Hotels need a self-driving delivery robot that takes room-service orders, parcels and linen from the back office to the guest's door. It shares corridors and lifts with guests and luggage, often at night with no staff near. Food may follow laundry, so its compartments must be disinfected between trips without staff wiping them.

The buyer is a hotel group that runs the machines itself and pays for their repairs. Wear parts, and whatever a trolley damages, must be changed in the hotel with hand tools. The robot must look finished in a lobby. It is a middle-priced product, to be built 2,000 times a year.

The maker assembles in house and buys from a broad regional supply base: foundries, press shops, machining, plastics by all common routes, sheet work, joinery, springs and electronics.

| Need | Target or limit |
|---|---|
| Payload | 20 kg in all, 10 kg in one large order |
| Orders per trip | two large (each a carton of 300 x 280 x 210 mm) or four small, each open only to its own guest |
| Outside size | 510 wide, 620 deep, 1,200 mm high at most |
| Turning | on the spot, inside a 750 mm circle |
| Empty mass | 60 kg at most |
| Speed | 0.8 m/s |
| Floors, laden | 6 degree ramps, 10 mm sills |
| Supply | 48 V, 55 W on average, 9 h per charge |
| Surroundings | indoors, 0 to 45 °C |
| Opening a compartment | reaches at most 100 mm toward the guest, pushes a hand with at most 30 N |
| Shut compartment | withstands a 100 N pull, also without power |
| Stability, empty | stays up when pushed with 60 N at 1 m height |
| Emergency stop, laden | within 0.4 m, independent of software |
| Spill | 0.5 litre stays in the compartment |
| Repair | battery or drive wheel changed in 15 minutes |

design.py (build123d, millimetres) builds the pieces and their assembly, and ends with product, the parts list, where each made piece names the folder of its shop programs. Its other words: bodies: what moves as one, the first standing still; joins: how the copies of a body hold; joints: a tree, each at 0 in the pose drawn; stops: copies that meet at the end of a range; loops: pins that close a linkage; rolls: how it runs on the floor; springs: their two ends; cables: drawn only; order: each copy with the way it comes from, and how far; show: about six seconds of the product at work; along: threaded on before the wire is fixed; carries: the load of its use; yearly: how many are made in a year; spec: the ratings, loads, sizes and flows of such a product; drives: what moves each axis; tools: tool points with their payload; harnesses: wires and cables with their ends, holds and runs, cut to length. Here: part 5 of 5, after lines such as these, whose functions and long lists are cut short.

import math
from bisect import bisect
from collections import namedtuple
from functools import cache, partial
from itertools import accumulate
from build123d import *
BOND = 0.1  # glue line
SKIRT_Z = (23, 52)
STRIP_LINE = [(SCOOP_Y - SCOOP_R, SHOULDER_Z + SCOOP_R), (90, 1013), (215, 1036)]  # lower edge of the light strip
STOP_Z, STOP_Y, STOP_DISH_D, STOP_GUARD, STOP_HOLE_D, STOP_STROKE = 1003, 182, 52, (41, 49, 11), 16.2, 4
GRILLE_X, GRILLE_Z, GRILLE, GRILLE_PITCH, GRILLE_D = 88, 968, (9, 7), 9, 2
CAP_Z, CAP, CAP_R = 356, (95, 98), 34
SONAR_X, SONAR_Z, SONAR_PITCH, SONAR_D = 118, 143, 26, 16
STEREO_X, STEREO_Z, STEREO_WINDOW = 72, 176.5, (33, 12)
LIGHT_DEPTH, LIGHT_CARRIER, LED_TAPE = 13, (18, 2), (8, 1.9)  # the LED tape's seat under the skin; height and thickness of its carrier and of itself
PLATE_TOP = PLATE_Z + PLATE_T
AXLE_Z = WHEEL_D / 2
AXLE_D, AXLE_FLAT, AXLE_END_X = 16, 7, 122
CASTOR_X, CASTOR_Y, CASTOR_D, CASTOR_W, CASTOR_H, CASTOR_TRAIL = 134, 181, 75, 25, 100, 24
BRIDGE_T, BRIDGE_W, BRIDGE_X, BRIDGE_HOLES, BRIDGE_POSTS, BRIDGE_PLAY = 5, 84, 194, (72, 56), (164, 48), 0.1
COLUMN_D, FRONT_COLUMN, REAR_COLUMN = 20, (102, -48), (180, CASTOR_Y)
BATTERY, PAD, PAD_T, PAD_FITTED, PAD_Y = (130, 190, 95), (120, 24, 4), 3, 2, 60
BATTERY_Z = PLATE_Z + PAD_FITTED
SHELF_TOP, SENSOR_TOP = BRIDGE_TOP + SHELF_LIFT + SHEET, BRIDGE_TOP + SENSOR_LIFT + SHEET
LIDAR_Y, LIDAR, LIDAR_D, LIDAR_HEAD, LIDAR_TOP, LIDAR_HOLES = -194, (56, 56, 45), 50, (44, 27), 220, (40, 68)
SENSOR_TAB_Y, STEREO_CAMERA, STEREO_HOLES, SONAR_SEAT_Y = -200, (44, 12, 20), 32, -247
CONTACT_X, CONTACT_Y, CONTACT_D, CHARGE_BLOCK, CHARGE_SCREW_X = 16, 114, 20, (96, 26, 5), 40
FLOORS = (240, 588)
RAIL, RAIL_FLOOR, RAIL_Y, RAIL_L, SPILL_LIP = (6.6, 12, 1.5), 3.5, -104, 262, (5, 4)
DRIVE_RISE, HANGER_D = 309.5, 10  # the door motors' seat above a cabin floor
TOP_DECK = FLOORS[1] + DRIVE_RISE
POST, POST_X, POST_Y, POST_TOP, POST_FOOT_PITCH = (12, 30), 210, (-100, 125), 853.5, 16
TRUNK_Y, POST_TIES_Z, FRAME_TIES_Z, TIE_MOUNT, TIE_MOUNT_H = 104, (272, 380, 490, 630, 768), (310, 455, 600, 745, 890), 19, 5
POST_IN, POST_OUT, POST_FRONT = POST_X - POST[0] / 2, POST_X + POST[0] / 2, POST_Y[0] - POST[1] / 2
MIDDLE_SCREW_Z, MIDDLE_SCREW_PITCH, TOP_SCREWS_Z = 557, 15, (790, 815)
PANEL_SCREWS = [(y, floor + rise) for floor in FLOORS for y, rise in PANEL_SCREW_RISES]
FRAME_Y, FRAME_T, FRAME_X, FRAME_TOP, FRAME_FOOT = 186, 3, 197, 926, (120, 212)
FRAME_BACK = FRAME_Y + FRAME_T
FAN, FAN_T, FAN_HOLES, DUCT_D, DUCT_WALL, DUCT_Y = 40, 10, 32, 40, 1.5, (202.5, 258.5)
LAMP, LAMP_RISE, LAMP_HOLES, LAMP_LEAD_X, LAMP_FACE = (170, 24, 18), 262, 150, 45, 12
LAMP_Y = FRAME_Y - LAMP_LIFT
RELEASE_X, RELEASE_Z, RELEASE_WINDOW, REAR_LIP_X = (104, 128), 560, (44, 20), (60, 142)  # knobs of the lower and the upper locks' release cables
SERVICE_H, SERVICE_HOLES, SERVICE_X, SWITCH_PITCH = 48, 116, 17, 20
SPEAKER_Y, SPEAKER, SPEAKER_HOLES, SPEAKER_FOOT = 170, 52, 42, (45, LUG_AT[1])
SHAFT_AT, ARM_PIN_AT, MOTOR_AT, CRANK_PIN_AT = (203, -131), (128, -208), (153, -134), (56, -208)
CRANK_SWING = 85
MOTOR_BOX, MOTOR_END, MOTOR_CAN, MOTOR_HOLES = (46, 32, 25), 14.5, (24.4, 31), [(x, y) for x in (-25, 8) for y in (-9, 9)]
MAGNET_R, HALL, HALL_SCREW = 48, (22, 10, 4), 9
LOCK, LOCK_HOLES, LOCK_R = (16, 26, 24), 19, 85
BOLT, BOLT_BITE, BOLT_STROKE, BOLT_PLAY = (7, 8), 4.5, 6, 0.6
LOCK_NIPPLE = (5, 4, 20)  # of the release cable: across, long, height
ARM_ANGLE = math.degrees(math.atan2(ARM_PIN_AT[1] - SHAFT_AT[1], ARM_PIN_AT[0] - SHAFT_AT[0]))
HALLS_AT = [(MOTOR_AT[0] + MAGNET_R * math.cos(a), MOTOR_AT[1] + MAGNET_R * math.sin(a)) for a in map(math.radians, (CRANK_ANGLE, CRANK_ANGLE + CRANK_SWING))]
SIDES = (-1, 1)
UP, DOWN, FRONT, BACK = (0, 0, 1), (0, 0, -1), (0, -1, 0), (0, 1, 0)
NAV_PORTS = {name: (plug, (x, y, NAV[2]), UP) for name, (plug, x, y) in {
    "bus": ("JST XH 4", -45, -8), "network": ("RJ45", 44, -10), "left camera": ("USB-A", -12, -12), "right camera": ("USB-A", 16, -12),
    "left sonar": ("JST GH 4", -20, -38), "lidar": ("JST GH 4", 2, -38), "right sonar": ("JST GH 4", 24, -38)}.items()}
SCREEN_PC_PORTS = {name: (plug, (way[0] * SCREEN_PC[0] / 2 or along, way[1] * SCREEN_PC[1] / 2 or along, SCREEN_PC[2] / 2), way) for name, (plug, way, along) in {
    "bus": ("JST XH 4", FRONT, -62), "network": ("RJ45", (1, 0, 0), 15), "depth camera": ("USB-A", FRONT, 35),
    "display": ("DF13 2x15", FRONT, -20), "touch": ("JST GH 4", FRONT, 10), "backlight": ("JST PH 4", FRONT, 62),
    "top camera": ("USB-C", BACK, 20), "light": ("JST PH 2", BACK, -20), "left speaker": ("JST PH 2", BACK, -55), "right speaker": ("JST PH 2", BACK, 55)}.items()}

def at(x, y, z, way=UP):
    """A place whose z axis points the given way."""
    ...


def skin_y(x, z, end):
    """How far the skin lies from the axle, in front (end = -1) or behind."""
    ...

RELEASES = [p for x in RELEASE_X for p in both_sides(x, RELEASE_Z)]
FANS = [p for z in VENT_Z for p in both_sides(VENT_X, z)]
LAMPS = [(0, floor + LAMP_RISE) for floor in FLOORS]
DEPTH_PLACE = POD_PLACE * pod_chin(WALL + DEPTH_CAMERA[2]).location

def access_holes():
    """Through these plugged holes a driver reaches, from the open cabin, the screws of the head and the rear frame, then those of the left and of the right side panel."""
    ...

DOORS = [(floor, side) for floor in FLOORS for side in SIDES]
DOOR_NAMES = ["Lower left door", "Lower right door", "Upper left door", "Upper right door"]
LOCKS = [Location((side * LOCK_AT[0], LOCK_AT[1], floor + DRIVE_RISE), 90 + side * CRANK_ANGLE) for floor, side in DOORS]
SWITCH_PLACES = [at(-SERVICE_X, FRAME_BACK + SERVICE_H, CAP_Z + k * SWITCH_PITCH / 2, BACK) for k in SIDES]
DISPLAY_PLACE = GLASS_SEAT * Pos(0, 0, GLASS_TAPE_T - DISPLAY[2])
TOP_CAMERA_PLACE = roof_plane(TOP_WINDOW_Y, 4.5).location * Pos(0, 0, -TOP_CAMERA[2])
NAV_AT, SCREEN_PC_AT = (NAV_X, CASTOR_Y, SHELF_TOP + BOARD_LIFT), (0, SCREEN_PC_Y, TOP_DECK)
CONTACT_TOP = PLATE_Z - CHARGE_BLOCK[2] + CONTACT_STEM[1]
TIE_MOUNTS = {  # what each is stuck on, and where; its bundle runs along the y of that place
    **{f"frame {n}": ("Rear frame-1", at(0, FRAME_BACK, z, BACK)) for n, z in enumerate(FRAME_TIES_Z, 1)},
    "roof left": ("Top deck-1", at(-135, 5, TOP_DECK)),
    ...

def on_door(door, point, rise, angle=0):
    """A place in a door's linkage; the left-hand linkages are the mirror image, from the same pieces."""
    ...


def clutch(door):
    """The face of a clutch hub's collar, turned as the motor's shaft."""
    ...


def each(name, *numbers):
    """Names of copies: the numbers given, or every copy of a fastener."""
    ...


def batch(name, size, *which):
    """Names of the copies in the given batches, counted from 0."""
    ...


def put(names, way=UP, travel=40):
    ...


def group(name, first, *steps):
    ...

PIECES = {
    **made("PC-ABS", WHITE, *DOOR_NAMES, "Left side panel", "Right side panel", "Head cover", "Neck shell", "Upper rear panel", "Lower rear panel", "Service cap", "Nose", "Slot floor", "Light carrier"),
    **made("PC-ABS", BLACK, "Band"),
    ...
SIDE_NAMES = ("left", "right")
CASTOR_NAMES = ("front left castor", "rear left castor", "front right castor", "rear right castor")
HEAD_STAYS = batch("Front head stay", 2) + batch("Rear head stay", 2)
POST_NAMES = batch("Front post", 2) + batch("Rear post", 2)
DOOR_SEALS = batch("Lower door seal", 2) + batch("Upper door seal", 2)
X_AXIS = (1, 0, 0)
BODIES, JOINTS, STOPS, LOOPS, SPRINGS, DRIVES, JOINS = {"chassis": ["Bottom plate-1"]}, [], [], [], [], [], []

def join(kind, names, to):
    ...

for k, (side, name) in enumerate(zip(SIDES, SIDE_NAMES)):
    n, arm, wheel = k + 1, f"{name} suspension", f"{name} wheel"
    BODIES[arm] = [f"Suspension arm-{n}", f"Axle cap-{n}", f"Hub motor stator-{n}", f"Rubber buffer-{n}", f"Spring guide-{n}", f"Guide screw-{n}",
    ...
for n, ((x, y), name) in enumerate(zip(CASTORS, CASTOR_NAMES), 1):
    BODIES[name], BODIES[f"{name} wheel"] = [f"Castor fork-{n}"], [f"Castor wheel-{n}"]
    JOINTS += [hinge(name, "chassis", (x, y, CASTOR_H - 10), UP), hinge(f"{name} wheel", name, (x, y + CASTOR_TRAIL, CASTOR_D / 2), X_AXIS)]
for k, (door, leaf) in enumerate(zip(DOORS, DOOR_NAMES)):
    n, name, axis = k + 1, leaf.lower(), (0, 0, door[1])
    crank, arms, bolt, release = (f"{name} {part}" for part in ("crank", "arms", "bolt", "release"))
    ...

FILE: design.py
for k, floor in enumerate(FLOORS):
    name = ("lower divider", "upper divider")[k]
    BODIES[name] = [f"Divider-{k + 1}"]
    JOINTS.append({"name": name, "type": "slide", "on": "chassis", "moves": name, "at": [0, 0, floor + RAIL[2]], "axis": list(FRONT), "range": [0, RAIL_L], "comes_out": True,
                   "holds_by": [f"Divider pad-{k + 1}", f"Divider-{k + 1}"],
                   "after": {f"{leaf.lower()} {joint}": travel for leaf in DOOR_NAMES[2 * k:2 * k + 2] for joint, travel in (("bolt", BOLT_STROKE), ("crank", CRANK_SWING))}})
    join("glue", batch("Liner runner", 4, k) + batch("Divider rail", 2, k) + [f"Spill lip-{k + 1}"], f"Cabin liner-{k + 1}")
    join("glue", [f"Divider pad-{k + 1}"], f"Divider rail-{2 * k + 2}")
    join("glue", batch("Threshold", 2, k), ("Lower deck-1", "Middle deck-1")[k])
    join("snap", batch("Blanking plug", len(access_holes()), k), f"Cabin liner-{k + 1}")
    join("glue", batch("Fan duct", 2, k), ("Lower rear panel-1", "Upper rear panel-1")[k])
    join("press", batch("Hall nut", 4, k) + batch("Guard nut", 4, k) + batch("Board standoff", 4, 3 + k), ("Door drive plate-1", "Top deck-1")[k])

BODIES["stop button"] = ["Emergency stop head-1"]  # it latches when pressed and is turned to let go; only the stroke is a joint
JOINTS.append({"name": "stop button", "type": "slide", "on": "chassis", "moves": "stop button", "at": [0, STOP_Y, STOP_Z], "axis": list(FRONT), "range": [0, STOP_STROKE],
               "holds_by": ["Emergency stop body-1", "Emergency stop head-1"]})

for end in ("Front", "Rear"):
    join("glue", [f"{end} left corner cap-1", f"{end} right corner cap-1"], f"{end} bumper-1")
    join("glue", ["Left skirt-1", "Right skirt-1"], f"{end} safety edge-1")

for n, copy in enumerate(POST_NAMES, 1):
    join("press", [f"Post pin-{n}"], copy)
join("press", batch("Charging contact", 2), "Charging block-1")
join("press", batch("Board standoff", 4), "Battery cover-1")
join("press", batch("Board standoff", 4, 1, 2), "Electronics shelf-1")
join("press", batch("Clinch nut", 2, 0, 1) + each("Middle deck nut"), "Middle deck-1")
join("press", batch("Clinch nut", 2, 2, 3, 4), "Rear frame-1")
join("press", each("Lidar nut"), "Sensor bracket-1")
join("press", batch("Foot nut", 2), "Pod bracket-1")
join("press", batch("Foot nut", 2, 1) + batch("Clinch nut", 2, 5) + each("Speaker nut"), "Speaker bracket-1")
for n, stay in enumerate(HEAD_STAYS, 5):
    join("press", [f"Foot nut-{n}"], stay)
for n in range(1, len(FANS) + 1):
    join("glue", [f"Duct seal-{n}"], f"Fan-{n}")
join("snap", batch("Nose grommet", 2), "Sensor bracket-1")  # the nose's pegs stick in them, and the bumper screws hold it
join("snap", batch("Panel grommet", 4), "Bottom plate-1")
join("press", each("Pod insert"), "Camera pod-1")  # melted in
join("press", each("Panel insert"), "Upper rear panel-1")  # melted in
join("glue", batch("Fan gasket", 4), "Rear frame-1")
join("snap", ["Service cap-1"], "Lower rear panel-1")
join("snap", ["Main switch-1", "Freewheel switch-1"], "Service bracket-1")
join("glue", batch("Battery pad", 2), "Battery tray-1")
join("glue", batch("Battery pad", 2, 1), "Battery cover-1")
join("glue", batch("Stereo window", 2) + batch("Ultrasonic sensor", 2), "Nose-1")
join("glue", batch("Ceiling tape", 3), "Lower deck-1")
join("glue", batch("Ceiling tape", 3), "Slot ceiling-1")
join("glue", ["Cover glass-1"], "Glass tape-1")
join("glue", ["Pod window-1"], "Camera pod-1")
join("glue", ["Glass tape-1", "Top window-1", "Top camera-1", "Light strip-1"], "Head cover-1")
join("glue", ["Light carrier-1"], "Light strip-1")
join("glue", ["LED tape-1"], "Light carrier-1")
for n, (sheet, _) in enumerate(TIE_MOUNTS.values(), 1):
    join("glue", [f"Tie mount-{n}"], sheet)


def tie_mounts(sheet):
    return [f"Tie mount-{n}" for n, (on, _) in enumerate(TIE_MOUNTS.values(), 1) if on == sheet]


def bridge_steps(k):
    """A bridge goes in between the cover's girders, and is screwed to them before its castors are in the driver's way."""
    return [group(f"bridge {k + 1}", f"Castor bridge-{k + 1}", put(batch(("Bracket standoff", "Shelf standoff")[k], 4)),
                  *[put(batch("Rear column", 2)), put(batch("Column screw", 2, 1), DOWN)] * k),
            put(f"@bridge {k + 1}", UP, 120), put(batch("Chassis screw", 4, k), DOWN), *[put(batch("Girder screw", 2, 2 * k + m), (side, 0, 0), 20) for m, side in enumerate(SIDES)],
            *[put([f"Castor plate-{n}", f"Castor fork-{n}", f"Castor wheel-{n}"], DOWN, 110) for n in (k + 1, k + 3)],
            put(batch("Castor screw", 4, k, k + 2), DOWN, 110), put(batch("Castor nut", 4, k, k + 2))]


def arm_steps(k):
    """Threads a pivot block and a bushed arm on one end of the pivot shaft, and shuts them in."""
    n, out = k + 1, (SIDES[k], 0, 0)
    return [group(f"suspension arm {n}", f"Suspension arm-{n}", *[put(bush, (side, 0, 0)) for bush, side in zip(batch("Pivot bush", 2, k), SIDES)],
                  put(f"Rubber buffer-{n}"), put(f"Spring guide-{n}"), put(f"Guide screw-{n}", DOWN)),
            put(f"Pivot block-{n}", out, 60), put(f"@suspension arm {n}", out), put(f"Pivot shim-{n}", out), put(f"Pivot circlip-{n}", out)]


def wheel_steps(k):
    n = k + 1
    return [put([f"Hub motor stator-{n}", f"Hub motor rotor-{n}", f"Hub motor tyre-{n}", *batch("Hub motor bearing", 2, k)], DOWN, 160),
            put(f"Axle cap-{n}", DOWN, 70), put(batch("Axle screw", 2, k), DOWN, 70),
            group(f"tower {n}", f"Spring tower-{n}", put([f"Spring guide-{n + 2}", f"Bump post-{n}"], DOWN, 20), put(each("Guide screw", n + 2, n + 4))),
            put(f"@tower {n}", BACK, 110)]


def linkage_steps(k):
    n, low, high = k + 1, 2 * k + 1, 2 * k + 2
    return [*[group(f"block {m}", f"Bush block-{m}", put(f"Shaft bush-{m}", way)) for m, way in ((low, DOWN), (high, UP))],
            *[group(f"arm {m}", f"Swing arm-{m}", put(f"Arm bush-{m}")) for m in (low, high)],
            group(f"carrier {n}", f"Door carrier-{n}",
                  put(batch("Door pin", 3, k)[:2], DOWN), put(f"Door pin-{3 * n}"), put(batch("Pin screw", 3, k)[:2]), put(f"Pin screw-{3 * n}", DOWN)),
            group(f"linkage {n}", f"Door shaft-{n}",
                  *[put(copy, way) for m, way in ((low, DOWN), (high, UP)) for copy in (f"@block {m}", f"@arm {m}")],
                  put(batch("Arm pin", 2, k), Plane(on_door(DOORS[k], SHAFT_AT, 0, ARM_ANGLE)).y_dir, 25),
                  put(f"@carrier {n}", UP, 20), put(batch("Pin clip", 2, k), FRONT, 12)),
            put(f"@linkage {n}", FRONT, 160), put(batch("Bush block screw", 4, k), BACK, 45)]


def door_drive_steps(k):
    """Fits a level's motors, locks, stops, cranks, guards, Hall switches and board to their plate."""
    doors = (2 * k + 1, 2 * k + 2)
    return [put(batch("Hall nut", 4, k) + batch("Board standoff", 4, 3 + k), DOWN), put(batch("Guard nut", 4, k)),
            *[put([f"Door motor-{n}", f"Door motor shaft-{n}"]) for n in doors], put(batch("Motor screw", 8, k), DOWN),
            *[put([f"Door lock-{n}", f"Door lock bolt-{n}"]) for n in doors], put(batch("Lock screw", 4, k), DOWN),
            put(batch("Hall switch", 4, k)), put(batch("Hall screw", 4, k)), put(f"Door board-{k + 1}"), put(batch("Board screw", 4, 3 + k)),
            put(batch("Crank stop", 4, k), DOWN), put(batch("Crank stop washer", 4, k)), put(batch("Crank stop screw", 4, k)),
            *[put(f"@crank {n}", DOWN) for n in doors], *[put(f"Clutch set screw-{n}", Plane(clutch(DOORS[n - 1])).y_dir, 12) for n in doors],
            put([f"Left crank guard-{k + 1}", f"Right crank guard-{k + 1}"], DOWN), put(batch("Guard screw", 4, k), DOWN)]


def liner_steps(k):
    plugs = batch("Blanking plug", len(access_holes()), k)
    return [group(f"liner {k + 1}", f"Cabin liner-{k + 1}", put(batch("Liner runner", 4, k), DOWN), put(f"Divider rail-{2 * k + 1}"), put(f"Divider rail-{2 * k + 2}", DOWN),
                  put(plugs[:-8], DOWN), put(plugs[-8:-4], X_AXIS), put(plugs[-4:], (-1, 0, 0)),
                  put(f"Spill lip-{k + 1}"), put(f"Divider pad-{k + 1}", DOWN), put(f"Divider-{k + 1}", FRONT, 430)),
            put(f"@liner {k + 1}", BACK, 540), put(batch("Runner screw", 2, k), UP, 20)]


ORDER = [
    group("chassis", "Bottom plate-1",
          group("suspension", "Pivot shaft-1", *arm_steps(0), *arm_steps(1)), put("@suspension", UP, 120),
          put(each("Pivot block screw"), DOWN), put(batch("Pivot set screw", 2)),  # tightened with a feeler gauge between each block and its arm, for the end play
          *wheel_steps(0), *wheel_steps(1), put(batch("Chassis screw", 4, 2), DOWN), put(tie_mounts("Spring tower-2")),
          put(batch("Suspension spring", 2), FRONT), put(batch("Rubber buffer", 2, 1), UP, 20),  # until these buffers are in, the arms hang low enough for the springs' free length
          group("contacts", "Charging block-1", put(batch("Charging contact", 2), DOWN)),
          put("@contacts", DOWN), put(each("Charging block screw"), DOWN), put(each("Contact screw")),
          group("battery cover", "Battery cover-1", put(batch("Board standoff", 4), DOWN), put(batch("Battery pad", 2, 1), DOWN, 110), put("Drive board-1"), put(batch("Board screw", 4))),
          put("@battery cover", UP, 160), put(each("Battery cover screw")), *bridge_steps(0), *bridge_steps(1),
          group("battery tray", "Battery tray-1", put(batch("Battery pad", 2))),
          put("Battery pack-1", DOWN, 130), put("@battery tray", DOWN, 60), put(each("Battery tray screw"), DOWN),
          put(batch("Front column", 2)), put(batch("Column screw", 2), DOWN),
          *[put(batch("Panel grommet", 2, k), (side, 0, 0)) for k, side in enumerate(SIDES)],
          put("Left skirt-1", DOWN, 60), put("Right skirt-1", DOWN, 60), put(each("Skirt screw"), DOWN),
          put("Front safety edge-1", FRONT, 120), put("Rear safety edge-1", BACK, 120)),
    {"put": ["@chassis"]},
    group("shelf", "Electronics shelf-1", put(batch("Board standoff", 4, 1, 2), DOWN)), put("@shelf", UP, 130),
    group("sensors", "Sensor bracket-1", put(each("Lidar nut"), DOWN), put(batch("Nose grommet", 2), FRONT),
          put(batch("Stereo camera", 2), FRONT), put(batch("Camera screw", 4), BACK), put("Lidar-1"), put(each("Lidar screw")), put(tie_mounts("Sensor bracket-1"))),
    put("@sensors", UP, 100), put(each("Shelf screw")),
    put("Power board-1"), put("Navigation computer-1"), put(batch("Board screw", 4, 1, 2)),
    group("nose", "Nose-1", put(batch("Stereo window", 2), FRONT, 60), put(batch("Ultrasonic sensor", 2), BACK, 160)), put("@nose", FRONT, 180),
    *[group(f"post {n}", copy, put(f"Post pin-{n}", DOWN)) for n, copy in enumerate(POST_NAMES, 1)],
    group("frame", "Lower deck-1", *[put(f"@post {n}") for n in (1, 2, 3, 4)], put(each("Post screw"), DOWN),
          put(batch("Ceiling tape", 3), DOWN), put("Slot ceiling-1", DOWN), put("Slot floor-1", DOWN), put(each("Slot screw"), DOWN), put(batch("Threshold", 2))),
    put("@frame", UP, 80), put(batch("Column screw", 4, 1)),
    *[group(f"crank {n}", f"Door crank-{n}", put(f"Crank bush-{n}", DOWN), put(batch("Crank magnet", 2, n - 1)), put(f"Clutch lining-{n}"), put(f"Clutch hub-{n}"),
            put(f"Clutch washer-{n}", DOWN), put(f"Clutch spring-{n}", DOWN), put(f"Clutch nut-{n}", DOWN)) for n in (1, 2, 3, 4)],
    *linkage_steps(0), *linkage_steps(1),
    group("lower door drive", "Door drive plate-1", put(batch("Hanger", 4)), put(batch("Hanger screw", 4), DOWN), *door_drive_steps(0)),
    group("middle deck", "Middle deck-1", put(batch("Clinch nut", 2), DOWN), put(batch("Clinch nut", 2, 1), FRONT),
          put(batch("Middle deck nut", 4), X_AXIS), put(batch("Middle deck nut", 4, 1), (-1, 0, 0)), put("Band-1", FRONT, 170), put(each("Band screw"), BACK),
          put("@lower door drive", DOWN, 80), put(batch("Hanger screw", 4, 1)), put(tie_mounts("Middle deck-1"), DOWN), put(batch("Threshold", 2, 1)),
          *[put([f"Release sleeve-{n}", f"Release knob-{n}"], BACK) for n in (1, 2, 3, 4)]),
    put("@middle deck", UP, 360), put(batch("Middle deck screw", 4), (-1, 0, 0)), put(batch("Middle deck screw", 4, 1), X_AXIS),
    *linkage_steps(2), *linkage_steps(3),
    group("pod shell", "Camera pod-1", put(each("Pod insert"), BACK), put("Pod window-1", FRONT)),
    group("pod", "Pod bracket-1", put(batch("Foot nut", 2)), put("Depth camera-1", Plane(DEPTH_PLACE).z_dir), put(each("Camera screw", 5, 6), -Plane(DEPTH_PLACE).z_dir),
          put("@pod shell", FRONT, 60), put(each("Pod screw"), BACK)),
    group("speakers", "Speaker bracket-1", put(batch("Foot nut", 2, 1) + batch("Clinch nut", 2, 5)), put(each("Speaker nut"), FRONT), put(batch("Speaker", 2), BACK), put(each("Speaker screw"), BACK)),
    group("top deck", "Top deck-1", *door_drive_steps(1), put(["Screen computer-1", *batch("Aerial", 3)]), put(each("Computer screw"), DOWN),
          put("@pod"), put("@speakers"), put(batch("Top deck screw", 4), DOWN), put(tie_mounts("Top deck-1"))),
    put("@top deck", UP, 130), put(batch("Deck screw", 4), X_AXIS), put(batch("Deck screw", 4, 1), (-1, 0, 0)),
    put("Left side panel-1", (-1, 0, 0), 80), put(batch("Side panel screw", len(PANEL_SCREWS), 0), X_AXIS),
    put("Right side panel-1", X_AXIS, 80), put(batch("Side panel screw", len(PANEL_SCREWS), 1), (-1, 0, 0)),
    *[group(f"leaf {k + 1}", f"{leaf}-1", put(batch("Leaf insert", 4, k), BACK), put(DOOR_SEALS[k], BACK)) for k, leaf in enumerate(DOOR_NAMES)],
    *[put(f"@leaf {n}", FRONT, 180) for n in (1, 2, 3, 4)], put(each("Leaf screw"), BACK),

    *[group(f"stay {n}", stay, put(f"Foot nut-{n + 4}")) for n, stay in enumerate(HEAD_STAYS, 1)],
    group("light", "Light carrier-1", put("LED tape-1"), put("Light strip-1")),
    group("head", "Head cover-1", put("Glass tape-1"), put(["Cover glass-1", "Display-1"]), put("Top window-1"), put("Top camera-1", DOWN), put("@light", DOWN),
          *[put(f"@stay {n}", DOWN) for n in (1, 2, 3, 4)], put(each("Stay screw"), DOWN)),
    put("@head", UP, 160), put(batch("Top deck screw", 4, 1), DOWN),
    put(batch("Frame screw", 2, 1), DOWN),  # left slack for the rear frame's forked lugs, and tightened later through the liner's ceiling
    *liner_steps(0), *liner_steps(1),
    group("neck", "Neck shell-1", put(["Emergency stop body-1", "Emergency stop head-1"], BACK, 60), put("Emergency stop nut-1", FRONT)),
    group("upper rear panel", "Upper rear panel-1", put(batch("Fan duct", 2, 1), FRONT), put(each("Panel insert"), FRONT), put(batch("Panel standoff", 4), FRONT)),
    group("service panel", "Service bracket-1", put(["Main switch-1", "Freewheel switch-1"], BACK), put("Charging socket-1", BACK), put("Charging socket nut-1", FRONT)),
    *[group(f"lamp {n}", f"UV lamp-{n}", put(batch("Lamp standoff", 2, n - 1), BACK)) for n in (1, 2)],
    group("back", "Rear frame-1", put(batch("Clinch nut", 2, 2, 3, 4), FRONT), put(batch("Fan", 4), BACK), put(each("Fan screw"), BACK), put(batch("Duct seal", 4), BACK),
          put(batch("Fan gasket", 4), FRONT), put("@lamp 1", FRONT), put("@lamp 2", FRONT), put(each("Lamp screw"), BACK), put("@service panel", BACK), put(each("Service bracket screw"), BACK),
          put(tie_mounts("Rear frame-1"), BACK), put("@upper rear panel", BACK, 80), put("@neck", BACK, 260), put(each("Neck screw") + each("Panel screw"), FRONT)),
    put("@back", BACK, 330), put(each("Lip screw"), BACK), put(batch("Frame screw", 2)),
    group("lower rear panel", "Lower rear panel-1", put(batch("Fan duct", 2), FRONT), put("Service cap-1", BACK)),
    put("@lower rear panel", BACK, 100), put(each("Rear panel screw"), BACK, 90),
    *[step for end, way in (("Front", FRONT), ("Rear", BACK)) for step in (put(f"{end} bumper-1", way, 170), put([f"{end} left corner cap-1", f"{end} right corner cap-1"], way, 120))],
    put(batch("Bumper screw", 2), FRONT), put(batch("Bumper screw", 2, 1), BACK),
]

# ---------------------------------------------------------------- wiring
#
# BAT          48 V, 10 A fuse    battery pack; charged from the dock contacts or the socket through diodes and a 4 A fuse; each inlet is sensed ahead of its diode
# +48V_DRIVE   48 V, 10 A         power board, through a relay and then transistors, each held on by its own contact of the stop button; harness Drive supply
#                                 drive board: one three-phase bridge, Hall and encoder inputs for each hub motor; harnesses Left hub, Right hub
# +12V_RUN     12 V, 0.1 A        coils of the drive board's two braking relays and its gate drivers, straight from the stop button's first contact; harnesses Back, Drive bus
#                                 when that opens, the bridges are dead in 1 ms and the relays short the windings within 20 ms, whatever the controllers do
#                                 the freewheel switch takes the supply off both stop loops and gives it to this rail: the robot can then be pushed, but cannot drive
# +12V_DOORS   12 V, 5 A          converter fed from +48V_DRIVE, so that the stop button cuts doors and lamps too; 4.8 A with four motors stalled and four bolts drawn
# +12V_LOWER,  3 A fuse each      a door board: for each door a bridge limited to 0.85 A, a switch for its lock (0.33 A) and two Hall inputs; harnesses Trunk and one for each door
# +12V_UPPER
# LAMP_1, 2    12 V, 0.25 A       a level's lamp, fed from its door board through the contacts of both its locks; harnesses Trunk, Back
# +12V         12 V, 5 A          converter fed from the battery and enabled by the main switch; 4.6 A with every load at its full rating
# +12V_NAV     3 A fuse, 1.5 A    navigation computer, which feeds the lidar, stereo cameras and ultrasonic sensors; harnesses Navigation, Sensors
# +12V_HEAD    3 A fuse, 2.4 A    screen computer, which feeds the display, cameras, speakers and LED tape; harnesses Trunk, Ethernet and those of the head
# +12V_BUS     1 A fuse, 0.35 A   keeps the drive board awake without its 48 V, and comes back from it as +12V_LOOP to feed both stop loops; harness Drive bus
#                                 it also enables the drive board's own converter, so that the main switch drops both stop loops and with them the 48 V
# +12V_AUX     1.5 A fuse, 0.4 A  four fans; fans and lamps are switched at their low sides on the power board; harness Back
# The front safety edge is read by the drive board, the rear one by the power board: 2.1 V at rest, 0 V pressed, 3.3 V with a lead broken.
# The boards and both computers share one CAN bus.
# The pack's own board cuts off on heat, overload and deep discharge.

HARNESSES = []
BUS_D, DOOR_BUS_D = 4.6, 5
LABELS = "labels on the lead and beside the socket"


def harness(name, after, ends, runs, wires=(), cables=(), holds={}):
    HARNESSES.append({"name": name, "after": after, "ends": ends, "holds": holds, "runs": runs, "wires": list(wires), "cables": list(cables)})


def header(board, number):
    return {"board": board, "ref": f"J{number}"}


def end_on(copy, point, out, by="lead", **more):
    return {"on": copy, "by": by, "at": list(point), "out": list(out), **more}


def port(computer, name):
    """The end at a socket of the navigation or the screen computer."""
    ports, origin = {"Navigation": (NAV_PORTS, NAV_AT), "Screen": (SCREEN_PC_PORTS, SCREEN_PC_AT)}[computer]
    plug, point, out = ports[name]
    return end_on(f"{computer} computer-1", Vector(origin) + point, out, plug, row=list(Plane(at(*point, out)).x_dir), keyed=LABELS)


def tie(copy, point, along):
    return {"tie": copy, "at": list(point), "along": list(along)}


def mount_ties(bundles):
    """The ties on the named tie mounts, each round a bundle of the given diameter."""
    return {name: tie(f"Tie mount-{n}", Plane(place).offset(TIE_MOUNT_H + bundles[name] / 2).origin, Plane(place).y_dir)
            for n, (name, (_, place)) in enumerate(TIE_MOUNTS.items(), 1) if name in bundles}


def post_ties(side, *diameters):
    return {f"post {n}": tie(f"Rear post-{1 + (side > 0)}", (side * POST_X, POST_Y[1] - POST[1] / 2 - d / 2, z), UP) for n, (z, d) in enumerate(zip(POST_TIES_Z, diameters), 1)}


def riser(name, heights):
    """The way straight up along a row of ties."""
    way = [f"{name} 1"]
    for n, (low, high) in enumerate(zip(heights, heights[1:]), 2):
        way += [high - low + 1, f"{name} {n}"]
    return way


def bus(start, end, supply, pins=(1, 2, 3, 4), amps=1.5, lamp=None):
    """A screened cable with 12 V and CAN; that of a door board also brings back its lamp's supply."""
    cores = zip((supply, "GND", "CANH", "CANL", lamp), pins, ("red", "black", "white", "blue", "violet"), (amps, amps, 0.05, 0.05, 0.25))
    return {"kind": f"{len(pins)}x0.34 screened cable", "d": DOOR_BUS_D if lamp else BUS_D, "from": start, "to": end,
            "cores": [[net, str(pin), str(n), colour, load] for n, (net, pin, colour, load) in enumerate(cores, 1)]}


def pair(start, end, nets, pins, size, amps):
    return [[net, f"{start}.{pin}", f"{end}.{n}", f"{size} {colour}", amps] for n, (net, pin, colour) in enumerate(zip(nets, pins, ("red", "black")), 1)]


def ready_made(kind, d, start, end, amps):
    return {"kind": kind, "d": d, "from": start, "to": end, "amps": amps}


POWER, DRIVE, BOARDS_IN = "Power board-1", "Drive board-1", "Board screw-12"

harness("Battery", BOARDS_IN, {"pack": end_on("Battery pack-1", (-50, BATTERY[1] / 2 - 6, BATTERY_Z + BATTERY[2]), UP), "power": header(POWER, 1)},
        [["power", 110, [-40, 108, 178], "pack"]], pair("power", "pack", ("BAT", "GND"), (2, 1), "AWG14 silicone", 10))
harness("Drive supply", BOARDS_IN, {"power": header(POWER, 2), "drive": header(DRIVE, 1)}, [["power", 160, [-80, 85, 190], "drive"]],
        [["+48V_DRIVE", "power.2", "drive.2", "AWG16 silicone red", 10], ["GND", "power.1", "drive.1", "AWG16 silicone black", 10]])
harness("Drive bus", BOARDS_IN, {"power": header(POWER, 3), "drive": {**header(DRIVE, 2), "keyed": LABELS}}, [{"via": ["power", 160, [-95, 100, 170], "drive"], "cover": "twisted"}],
        [[net, f"power.{n}", f"drive.{n}", f"AWG24 {colour}", 0.35]
         for n, (net, colour) in enumerate((("+12V_BUS", "red"), ("GND", "black"), ("CANH", "white"), ("CANL", "blue"), ("+12V_RUN", "orange"), ("+12V_LOOP>+12V_DRIVE", "yellow")), 1)])
harness("Dock", BOARDS_IN,
        {"power": header(POWER, 4), **{name: end_on(f"Charging contact-{n}", (side * CONTACT_X, CONTACT_Y, CONTACT_TOP), (side, 0, 0), "ring M4", row=list(UP))
                                       for n, (side, name) in enumerate(zip(SIDES, SIDE_NAMES), 1)}},
        [["power", 200, [side * 3 - 12, 118, 165], [side * 10, 103, 115], [side * 42, 108, 55], name] for side, name in zip(SIDES, SIDE_NAMES)],
        [["DOCK", "power.1", "left.1", "AWG18 red", 2], ["GND", "power.2", "right.1", "AWG18 black", 2]])
harness("Navigation", BOARDS_IN, {"power": header(POWER, 5), "computer": port("Navigation", "bus")}, [["power", 150, [5, 182, 200], "computer"]], cables=[bus("power", "computer", "+12V_NAV")])

for end, name, plug, way, holds in (
        (-1, "Front", header(DRIVE, 7), [[0, -254, 50], [0, -243, 84], [0, -215, 48], "tape", 210, [0, -120, 60], [0, -102, 160]],
         {"tape": {"by": "tape", "on": "Castor bridge-1", "at": [0, -CASTOR_Y, PLATE_TOP + BRIDGE_T + 1], "along": list(BACK)}}),
        (1, "Rear", header(POWER, 8), [[0, 254, 50], [-12, 254, 145]], {})):
    edge_z = SKIRT_Z[0] + 9
    harness(f"{name} edge", BOARDS_IN, {"edge": end_on(f"{name} safety edge-1", (0, end * (skin_y(0, edge_z, end) + BOND), edge_z), (0, -end, 0)), "board": plug},
            [["edge", 165, *way, "board"]], pair("board", "edge", (f"{name.upper()}_EDGE", "GND"), (1, 2), "AWG26", 0.01), holds=holds)

for n, (side, name) in enumerate(zip(SIDES, SIDE_NAMES), 1):
    motor = name[0].upper()
    sensors = zip(("+5V", "GND", *(f"{motor}_{line}" for line in ("HA", "HB", "HC", "EA", "EB"))), ("red", "black", "yellow", "green", "blue", "white", "grey"))
    harness(f"{name.capitalize()} hub", BOARDS_IN,
            {"hub": end_on(f"Hub motor stator-{n}", (side * AXLE_END_X, 0, AXLE_Z), (-side, 0, 0)), "phases": header(DRIVE, 2 * n + 1), "sensors": header(DRIVE, 2 * n + 2)},
            [{"via": ["hub", 135, [side * 86, -15, 78], [side * 86, -45, 105], "column"], "cover": "sleeve"},
             ["column", 110, [side * 74, -26, 190], "phases"], ["column", 70, [side * 72, -52, 175], "sensors"]],
            [*([f"{motor}_{phase}", f"phases.{k}", f"hub.{k}", f"AWG18 silicone {colour}", 6] for k, (phase, colour) in enumerate(zip("UVW", ("yellow", "green", "blue")), 1)),
             *([net, f"sensors.{k}", f"hub.{k + 3}", f"AWG26 silicone {colour}", 0.05] for k, (net, colour) in enumerate(sensors, 1))],
            holds={"column": tie(f"Front column-{n}", (side * (FRONT_COLUMN[0] - COLUMN_D / 2 - 4.5), FRONT_COLUMN[1], 150), UP)})

SENSORS = {  # where its lead leaves it, and the free length from the last tie to its port
    "lidar": (end_on("Lidar-1", (LIDAR[0] / 2, LIDAR_Y + 12, SENSOR_TOP + 14), X_AXIS), 105),
    "left camera": (end_on("Stereo camera-1", (-STEREO_X, SENSOR_TAB_Y, STEREO_Z), BACK), 135),
    "right camera": (end_on("Stereo camera-2", (STEREO_X, SENSOR_TAB_Y, STEREO_Z), BACK), 120),
    "left sonar": (end_on("Ultrasonic sensor-1", (-SONAR_X, SONAR_SEAT_Y + 10, SONAR_Z), BACK, "JST GH 4", row=list(X_AXIS)), 125),
    "right sonar": (end_on("Ultrasonic sensor-2", (SONAR_X, SONAR_SEAT_Y + 10, SONAR_Z), BACK, "JST GH 4", row=list(X_AXIS)), 90),
}
harness("Sensors", BOARDS_IN,
        {**{name: lead for name, (lead, _) in SENSORS.items()}, **{f"{name} port": port("Navigation", name) for name in SENSORS}},
        [["left camera", 95, "bracket left"], {"via": ["left sonar", 235, [-162, -202, 146], [-125, -155, 148], "bracket left"], "cover": "twisted"},
         {"via": ["bracket left", 175, [30, -148, 150], [75, -182, 156], "bracket right"], "cover": "spiral"},
         {"via": ["lidar", 100, [80, -176, 150], "bracket right"], "cover": "twisted"}, ["right camera", 75, "bracket right"],
         {"via": ["right sonar", 175, [165, -205, 146], [145, -175, 147], [108, -176, 147], "bracket right"], "cover": "twisted"},
         {"via": ["bracket right", 248, [120, -60, 165], "tower"], "cover": "spiral"}, *(["tower", length, f"{name} port"] for name, (_, length) in SENSORS.items())],
        [[f"{name} {net}", f"{name}.{n}", f"{name} port.{n}", f"AWG28 {colour}", 0.3] for name in ("lidar", "left sonar", "right sonar")
         for n, (net, colour) in enumerate((("supply", "red"), ("return", "black"), ("out", "white"), ("in", "green")), 1)],
        [ready_made("USB cable", 3, f"{name} camera", f"{name} camera port", 0.3) for name in SIDE_NAMES],
        mount_ties({"bracket left": 5, "bracket right": 7, "tower": 7}))

for n, ((floor, side), leaf) in enumerate(zip(DOORS, DOOR_NAMES), 1):
    top, inward, letter = floor + DRIVE_RISE, (-side, 0, 0), "LR"[side > 0]
    contact, lock = ("LOCKED", "LAMP") if side > 0 else ("+12V", "LOCKED"), Plane(LOCKS[n - 1])
    halls = {name: end_on(f"Hall switch-{2 * n - 1 + k}", (side * (x + 4 - HALL[0]), y, top + HALL[2] / 2), inward) for k, (name, (x, y)) in enumerate(zip(("shut", "open"), HALLS_AT))}
    leads = [(f"{letter}_M1", "motor.1", "red", 0.6), (f"{letter}_M2", "motor.2", "black", 0.6),
             *((net, f"{name}.{k}", colour, 0.01) for name in halls for k, (net, colour) in enumerate((("+3V3", "brown"), ("GND", "blue"), (f"{letter}_{name.upper()}", "white")), 1)),
             *((net, f"lock.{k}", colour, 0.33) for k, (net, colour) in enumerate(zip(("+12V", f"{letter}_LOCK", *contact), ("red", "black", "violet", "grey")), 1))]
    harness(leaf, f"Board screw-{16 + 4 * FLOORS.index(floor)}",
            {"board": header(f"Door board-{1 + FLOORS.index(floor)}", 2 + (side > 0)), **halls,
             "lock": end_on(f"Door lock-{n}", lock.from_local_coords((-LOCK[0] / 2, 0, LOCK[2] / 2)), -lock.x_dir),
             "motor": end_on(f"Door motor-{n}", (side * (MOTOR_AT[0] + MOTOR_END - MOTOR_BOX[0] - MOTOR_CAN[1]), MOTOR_AT[1], top + MOTOR_BOX[2] / 2), inward)},
            [["board", 50, "motor"], ["board", 50, "shut"], ["board", 120, [side * 100, -175, top + 5], "open"], ["board", 55, "lock"]],
            [[net, f"board.{pin}", to, f"AWG26 {colour}", amps] for pin, (net, to, colour, amps) in enumerate(leads[::-side], 1)])

harness("Trunk", "Deck screw-8", {"power": header(POWER, 6), "lower": header("Door board-1", 1), "upper": header("Door board-2", 1), "head": port("Screen", "bus")},
        [{"via": ["power", 185, [-168, 130, 188], [-200, 102, 212], *riser("post", POST_TIES_Z), 284, [-199, 96, 882], [-160, 82, 930], "roof left"], "cover": "braid"},
         ["roof left", 140, [-100, -48, 912], "head"],
         ["post 3", 175, [-207, 85, 552], [-175, 52, 565], "ceiling side", 185, [-50, 40, 570], "ceiling front", 80, "lower"],
         ["roof left", 125, [-120, -55, 908], "roof middle", 95, "upper"]],
        cables=[bus("power", "lower", "+12V_LOWER>+12V_DOORS", (1, 8, 4, 11, 7), 1.9, "LAMP_1>LAMP"), bus("power", "upper", "+12V_UPPER>+12V_DOORS", (2, 9, 5, 12, 14), 1.9, "LAMP_2>LAMP"),
                bus("power", "head", "+12V_HEAD", (3, 10, 6, 13), 2.4)],
        holds={**post_ties(-1, 11, 11, 11, 10, 10), **mount_ties({"roof left": 8, **dict.fromkeys(("roof middle", "ceiling side", "ceiling front"), DOOR_BUS_D)})})
harness("Ethernet", "Deck screw-8", {"base": port("Navigation", "network"), "head": port("Screen", "network")},
        [["base", 175, [160, 140, 207], [202, 104, 220], *riser("post", POST_TIES_Z), 245, [192, 96, 885], [160, 72, 922], "head"]],
        cables=[ready_made("Cat6", 4, "base", "head", 0.05)], holds=post_ties(1, *[4] * 5))

TAPE_Z, DISPLAY_LEADS = STRIP_LINE[-1][1] + 9.5, 165
for name, after, unit, way, cable in (
        ("Depth camera", "Top deck screw-1", end_on("Depth camera-1", DEPTH_PLACE.position, -Plane(DEPTH_PLACE).z_dir), [170, "roof front", 62], ("USB cable", 4, 0.4)),
        ("Display", "Top deck screw-8", end_on("Display-1", DISPLAY_PLACE.position, -Plane(DISPLAY_PLACE).z_dir), [DISPLAY_LEADS, [-30, -75, 945]], ("eDP data cable, 30 ways", 4.5, 0.5)),
        ("Top camera", "Top deck screw-8", end_on("Top camera-1", TOP_CAMERA_PLACE.position, -Plane(TOP_CAMERA_PLACE).z_dir), [195], ("USB cable", 3, 0.2))):
    harness(name, after, {"unit": unit, "port": port("Screen", name.lower())}, [["unit", *way, "port"]], cables=[ready_made(*cable[:2], "unit", "port", cable[2])],
            holds=mount_ties({hold: cable[1] for hold in way if isinstance(hold, str)}))
for name, after, unit, length, amps in (
        ("Left speaker", "Top deck screw-1", end_on("Speaker-1", (-GRILLE_X, SPEAKER_Y - 32, GRILLE_Z), FRONT), 95, 1),
        ("Right speaker", "Top deck screw-1", end_on("Speaker-2", (GRILLE_X, SPEAKER_Y - 32, GRILLE_Z), FRONT), 95, 1),
        ("Light", "Top deck screw-8", end_on("LED tape-1", (0, skin_y(0, TAPE_Z, 1) - LIGHT_DEPTH + 0.5, TAPE_Z), UP), 230, 0.2)):
    harness(name, after, {"unit": unit, "port": port("Screen", name.lower())}, [{"via": ["unit", length, "port"], "cover": "twisted"}],
            pair("port", "unit", (f"{name} plus", f"{name} minus"), (1, 2), "AWG26", amps))
for name, x, lines, amps in (("Touch", 40, ("5 V", "D-", "D+", "return"), 0.1), ("Backlight", 90, ("12 V", "enable", "dimming", "return"), 0.4)):
    unit = end_on("Display-1", (DISPLAY_PLACE * Pos(x, 0)).position, -Plane(DISPLAY_PLACE).z_dir)
    harness(name, "Top deck screw-8", {"unit": unit, "port": port("Screen", name.lower())}, [{"via": ["unit", DISPLAY_LEADS, "port"], "cover": "twisted"}],
            [[f"{name} {line}", f"port.{n}", f"unit.{n}", f"AWG26 {colour}", amps] for n, (line, colour) in enumerate(zip(lines, ("red", "white", "green", "black")), 1)])

SERVICE_Y = FRAME_BACK + SERVICE_H
harness("Back", "@neck",
        {"power": {**header(POWER, 7), "after": "Frame screw-2"},
         **{name: end_on(f"{name.capitalize()}-1", Plane(place).offset(-14).origin, FRONT, "spade 4.8", row=list(X_AXIS), pitch=7)
            for name, place in zip(("main switch", "freewheel switch"), SWITCH_PLACES)},
         "socket": end_on("Charging socket-1", (SERVICE_X, SERVICE_Y - 12, CAP_Z), FRONT, "solder", row=list(X_AXIS), pitch=7),
         "stop": end_on("Emergency stop body-1", (0, STOP_Y - 28, STOP_Z), FRONT, "solder", row=list(X_AXIS), pitch=3.5),
         **{f"fan {n}": end_on(f"Fan-{n}", (x - math.copysign(FAN / 2, x), FRAME_BACK + FAN_T / 2, z - 10), (-math.copysign(1, x), 0, 0)) for n, (x, z) in enumerate(FANS, 1)},
         **{f"lamp {n}": end_on(f"UV lamp-{n}", (LAMP_LEAD_X, LAMP_Y, z), BACK, "JST PH 2", row=list(X_AXIS)) for n, (_, z) in enumerate(LAMPS, 1)}},
        [{"via": ["power", 205, [-50, 238, 200], [-20, 232, 245], "frame 1"], "cover": "braid"}, [*riser("frame", FRAME_TIES_Z), 160, [0, 190, 938], [0, 135, 975], "stop"],
         ["frame 1", 55, "main switch"], ["frame 1", 75, "freewheel switch"], ["frame 1", 65, "socket"],
         *([f"frame {2 + 2 * (n > 2)}", 140, f"fan {n}"] for n in (1, 2, 3, 4)), ["frame 2", 95, [35, 203, 492], "lamp 1"], ["frame 4", 140, [35, 203, 835], "lamp 2"]],
        [*pair("power", "main switch", ("KEY", "ENABLE"), (9, 21), "AWG22", 0.01), *pair("power", "socket", ("SOCKET", "GND"), (10, 22), "AWG20", 2),
         ["ARMED", "power.23", "freewheel switch.1", "AWG22 orange", 0.15], ["+12V_LOOP", "power.11", "freewheel switch.2", "AWG22 red", 0.15],
         ["+12V_RUN", "power.24", "freewheel switch.3", "AWG22 white", 0.1], *pair("power", "stop", ("ARMED", "STOP_1"), (7, 19), "AWG24", 0.1),
         ["ARMED", "power.8", "stop.3", "AWG24 orange", 0.04], ["STOP_2", "power.20", "stop.4", "AWG24 grey", 0.04],
         *(wire for n in (1, 2, 3, 4) for wire in pair("power", f"fan {n}", ("+12V_AUX", "FANS"), (n, n + 12), "AWG26", 0.1)),
         *(wire for n in (1, 2) for wire in pair("power", f"lamp {n}", (f"LAMP_{n}", "LAMPS"), (n + 4, n + 16), "AWG24", 0.25))],
        holds=mount_ties({f"frame {n}": d for n, d in enumerate((7.5, 5, 4, 4, 2.5), 1)}))


def release_cable(k):
    """The Bowden cable from a lock to its knob behind the lower rear panel: under the middle deck, and from the upper level first down behind a front post."""
    (floor, side), lock = DOORS[k], Plane(LOCKS[k])
    z, down = floor + DRIVE_RISE + LOCK_NIPPLE[2], (POST_IN + 3, POST_FRONT + POST[1] + 5)
    way = [(74, -160, z + 2), (72, -120, z + 2)]
    if floor == FLOORS[0]:
        way += [(78, -40, RELEASE_Z), (100, 90, RELEASE_Z - 2)]
    else:
        way += [(105, -86, z + 2), (180, down[1], z), (down[0] - 2, down[1], TOP_DECK - 6), (*down, POST_TOP), (*down, TOP_SCREWS_Z[0]), (*down, floor + 60), (*down, floor),
                (184, -68, RELEASE_Z - 4), (140, -10, RELEASE_Z - 6), (RELEASE_X[1], 100, RELEASE_Z - 2)]
    return {"d": 3, "finish": "black plastic",
            "through": [["chassis", list(lock.from_local_coords((-LOCK[0] / 2 - LOCK_NIPPLE[1], 0, LOCK_NIPPLE[2]))), list(-lock.x_dir)],
                        *[["chassis", [side * x, y, height]] for x, y, height in way], ["chassis", [RELEASES[k][0], FRAME_Y - 12, RELEASE_Z], list(BACK)]]}


CRANKS, BOLTS = ([f"{leaf.lower()} {joint}" for leaf in DOOR_NAMES] for joint in ("crank", "bolt"))

product = {
    "name": "Hotel delivery robot",
    "yearly": 2000,
    "pieces": PIECES,
    "bodies": BODIES,
    "joins": JOINS,
    "joints": JOINTS,
    "stops": STOPS,
    "loops": LOOPS,
    "springs": SPRINGS,
    "drives": DRIVES,
    "rolls": {"along": list(FRONT), "wheels": [["left wheel", "Hub motor tyre-1"], ["right wheel", "Hub motor tyre-2"],
                                               *[[f"{name} wheel", f"Castor wheel-{n}"] for n, name in enumerate(CASTOR_NAMES, 1)]]},
    "tools": [{"on": f"Cabin liner-{n}", "at": [70, 0, floor], "payload_kg": 10} for n, floor in enumerate(FLOORS, 1)],
    "carries": [{"on": [f"Cabin liner-{n}"], "newtons": 100} for n in (1, 2)],
    "harnesses": HARNESSES,
    "cables": [release_cable(k) for k in range(len(DOORS))],
    "order": ORDER,
    "show": [
        {"move": {"roll": 600}, "seconds": 1.3},
        {"move": dict.fromkeys(BOLTS, BOLT_STROKE), "seconds": 0.2},
        {"move": dict.fromkeys(CRANKS, CRANK_SWING), "seconds": 2.9},
        {"move": dict.fromkeys(CRANKS, 0), "seconds": 2.9},
        {"move": dict.fromkeys(BOLTS, 0), "seconds": 0.2},
        {"move": {"roll": 0}, "seconds": 1.3},
    ],
    "spec": {"size": [459, 549, 1081], "grams": 48000, "volts": 48, "watts": 55, "run_hours": 9, "celsius": [0, 45]},
}
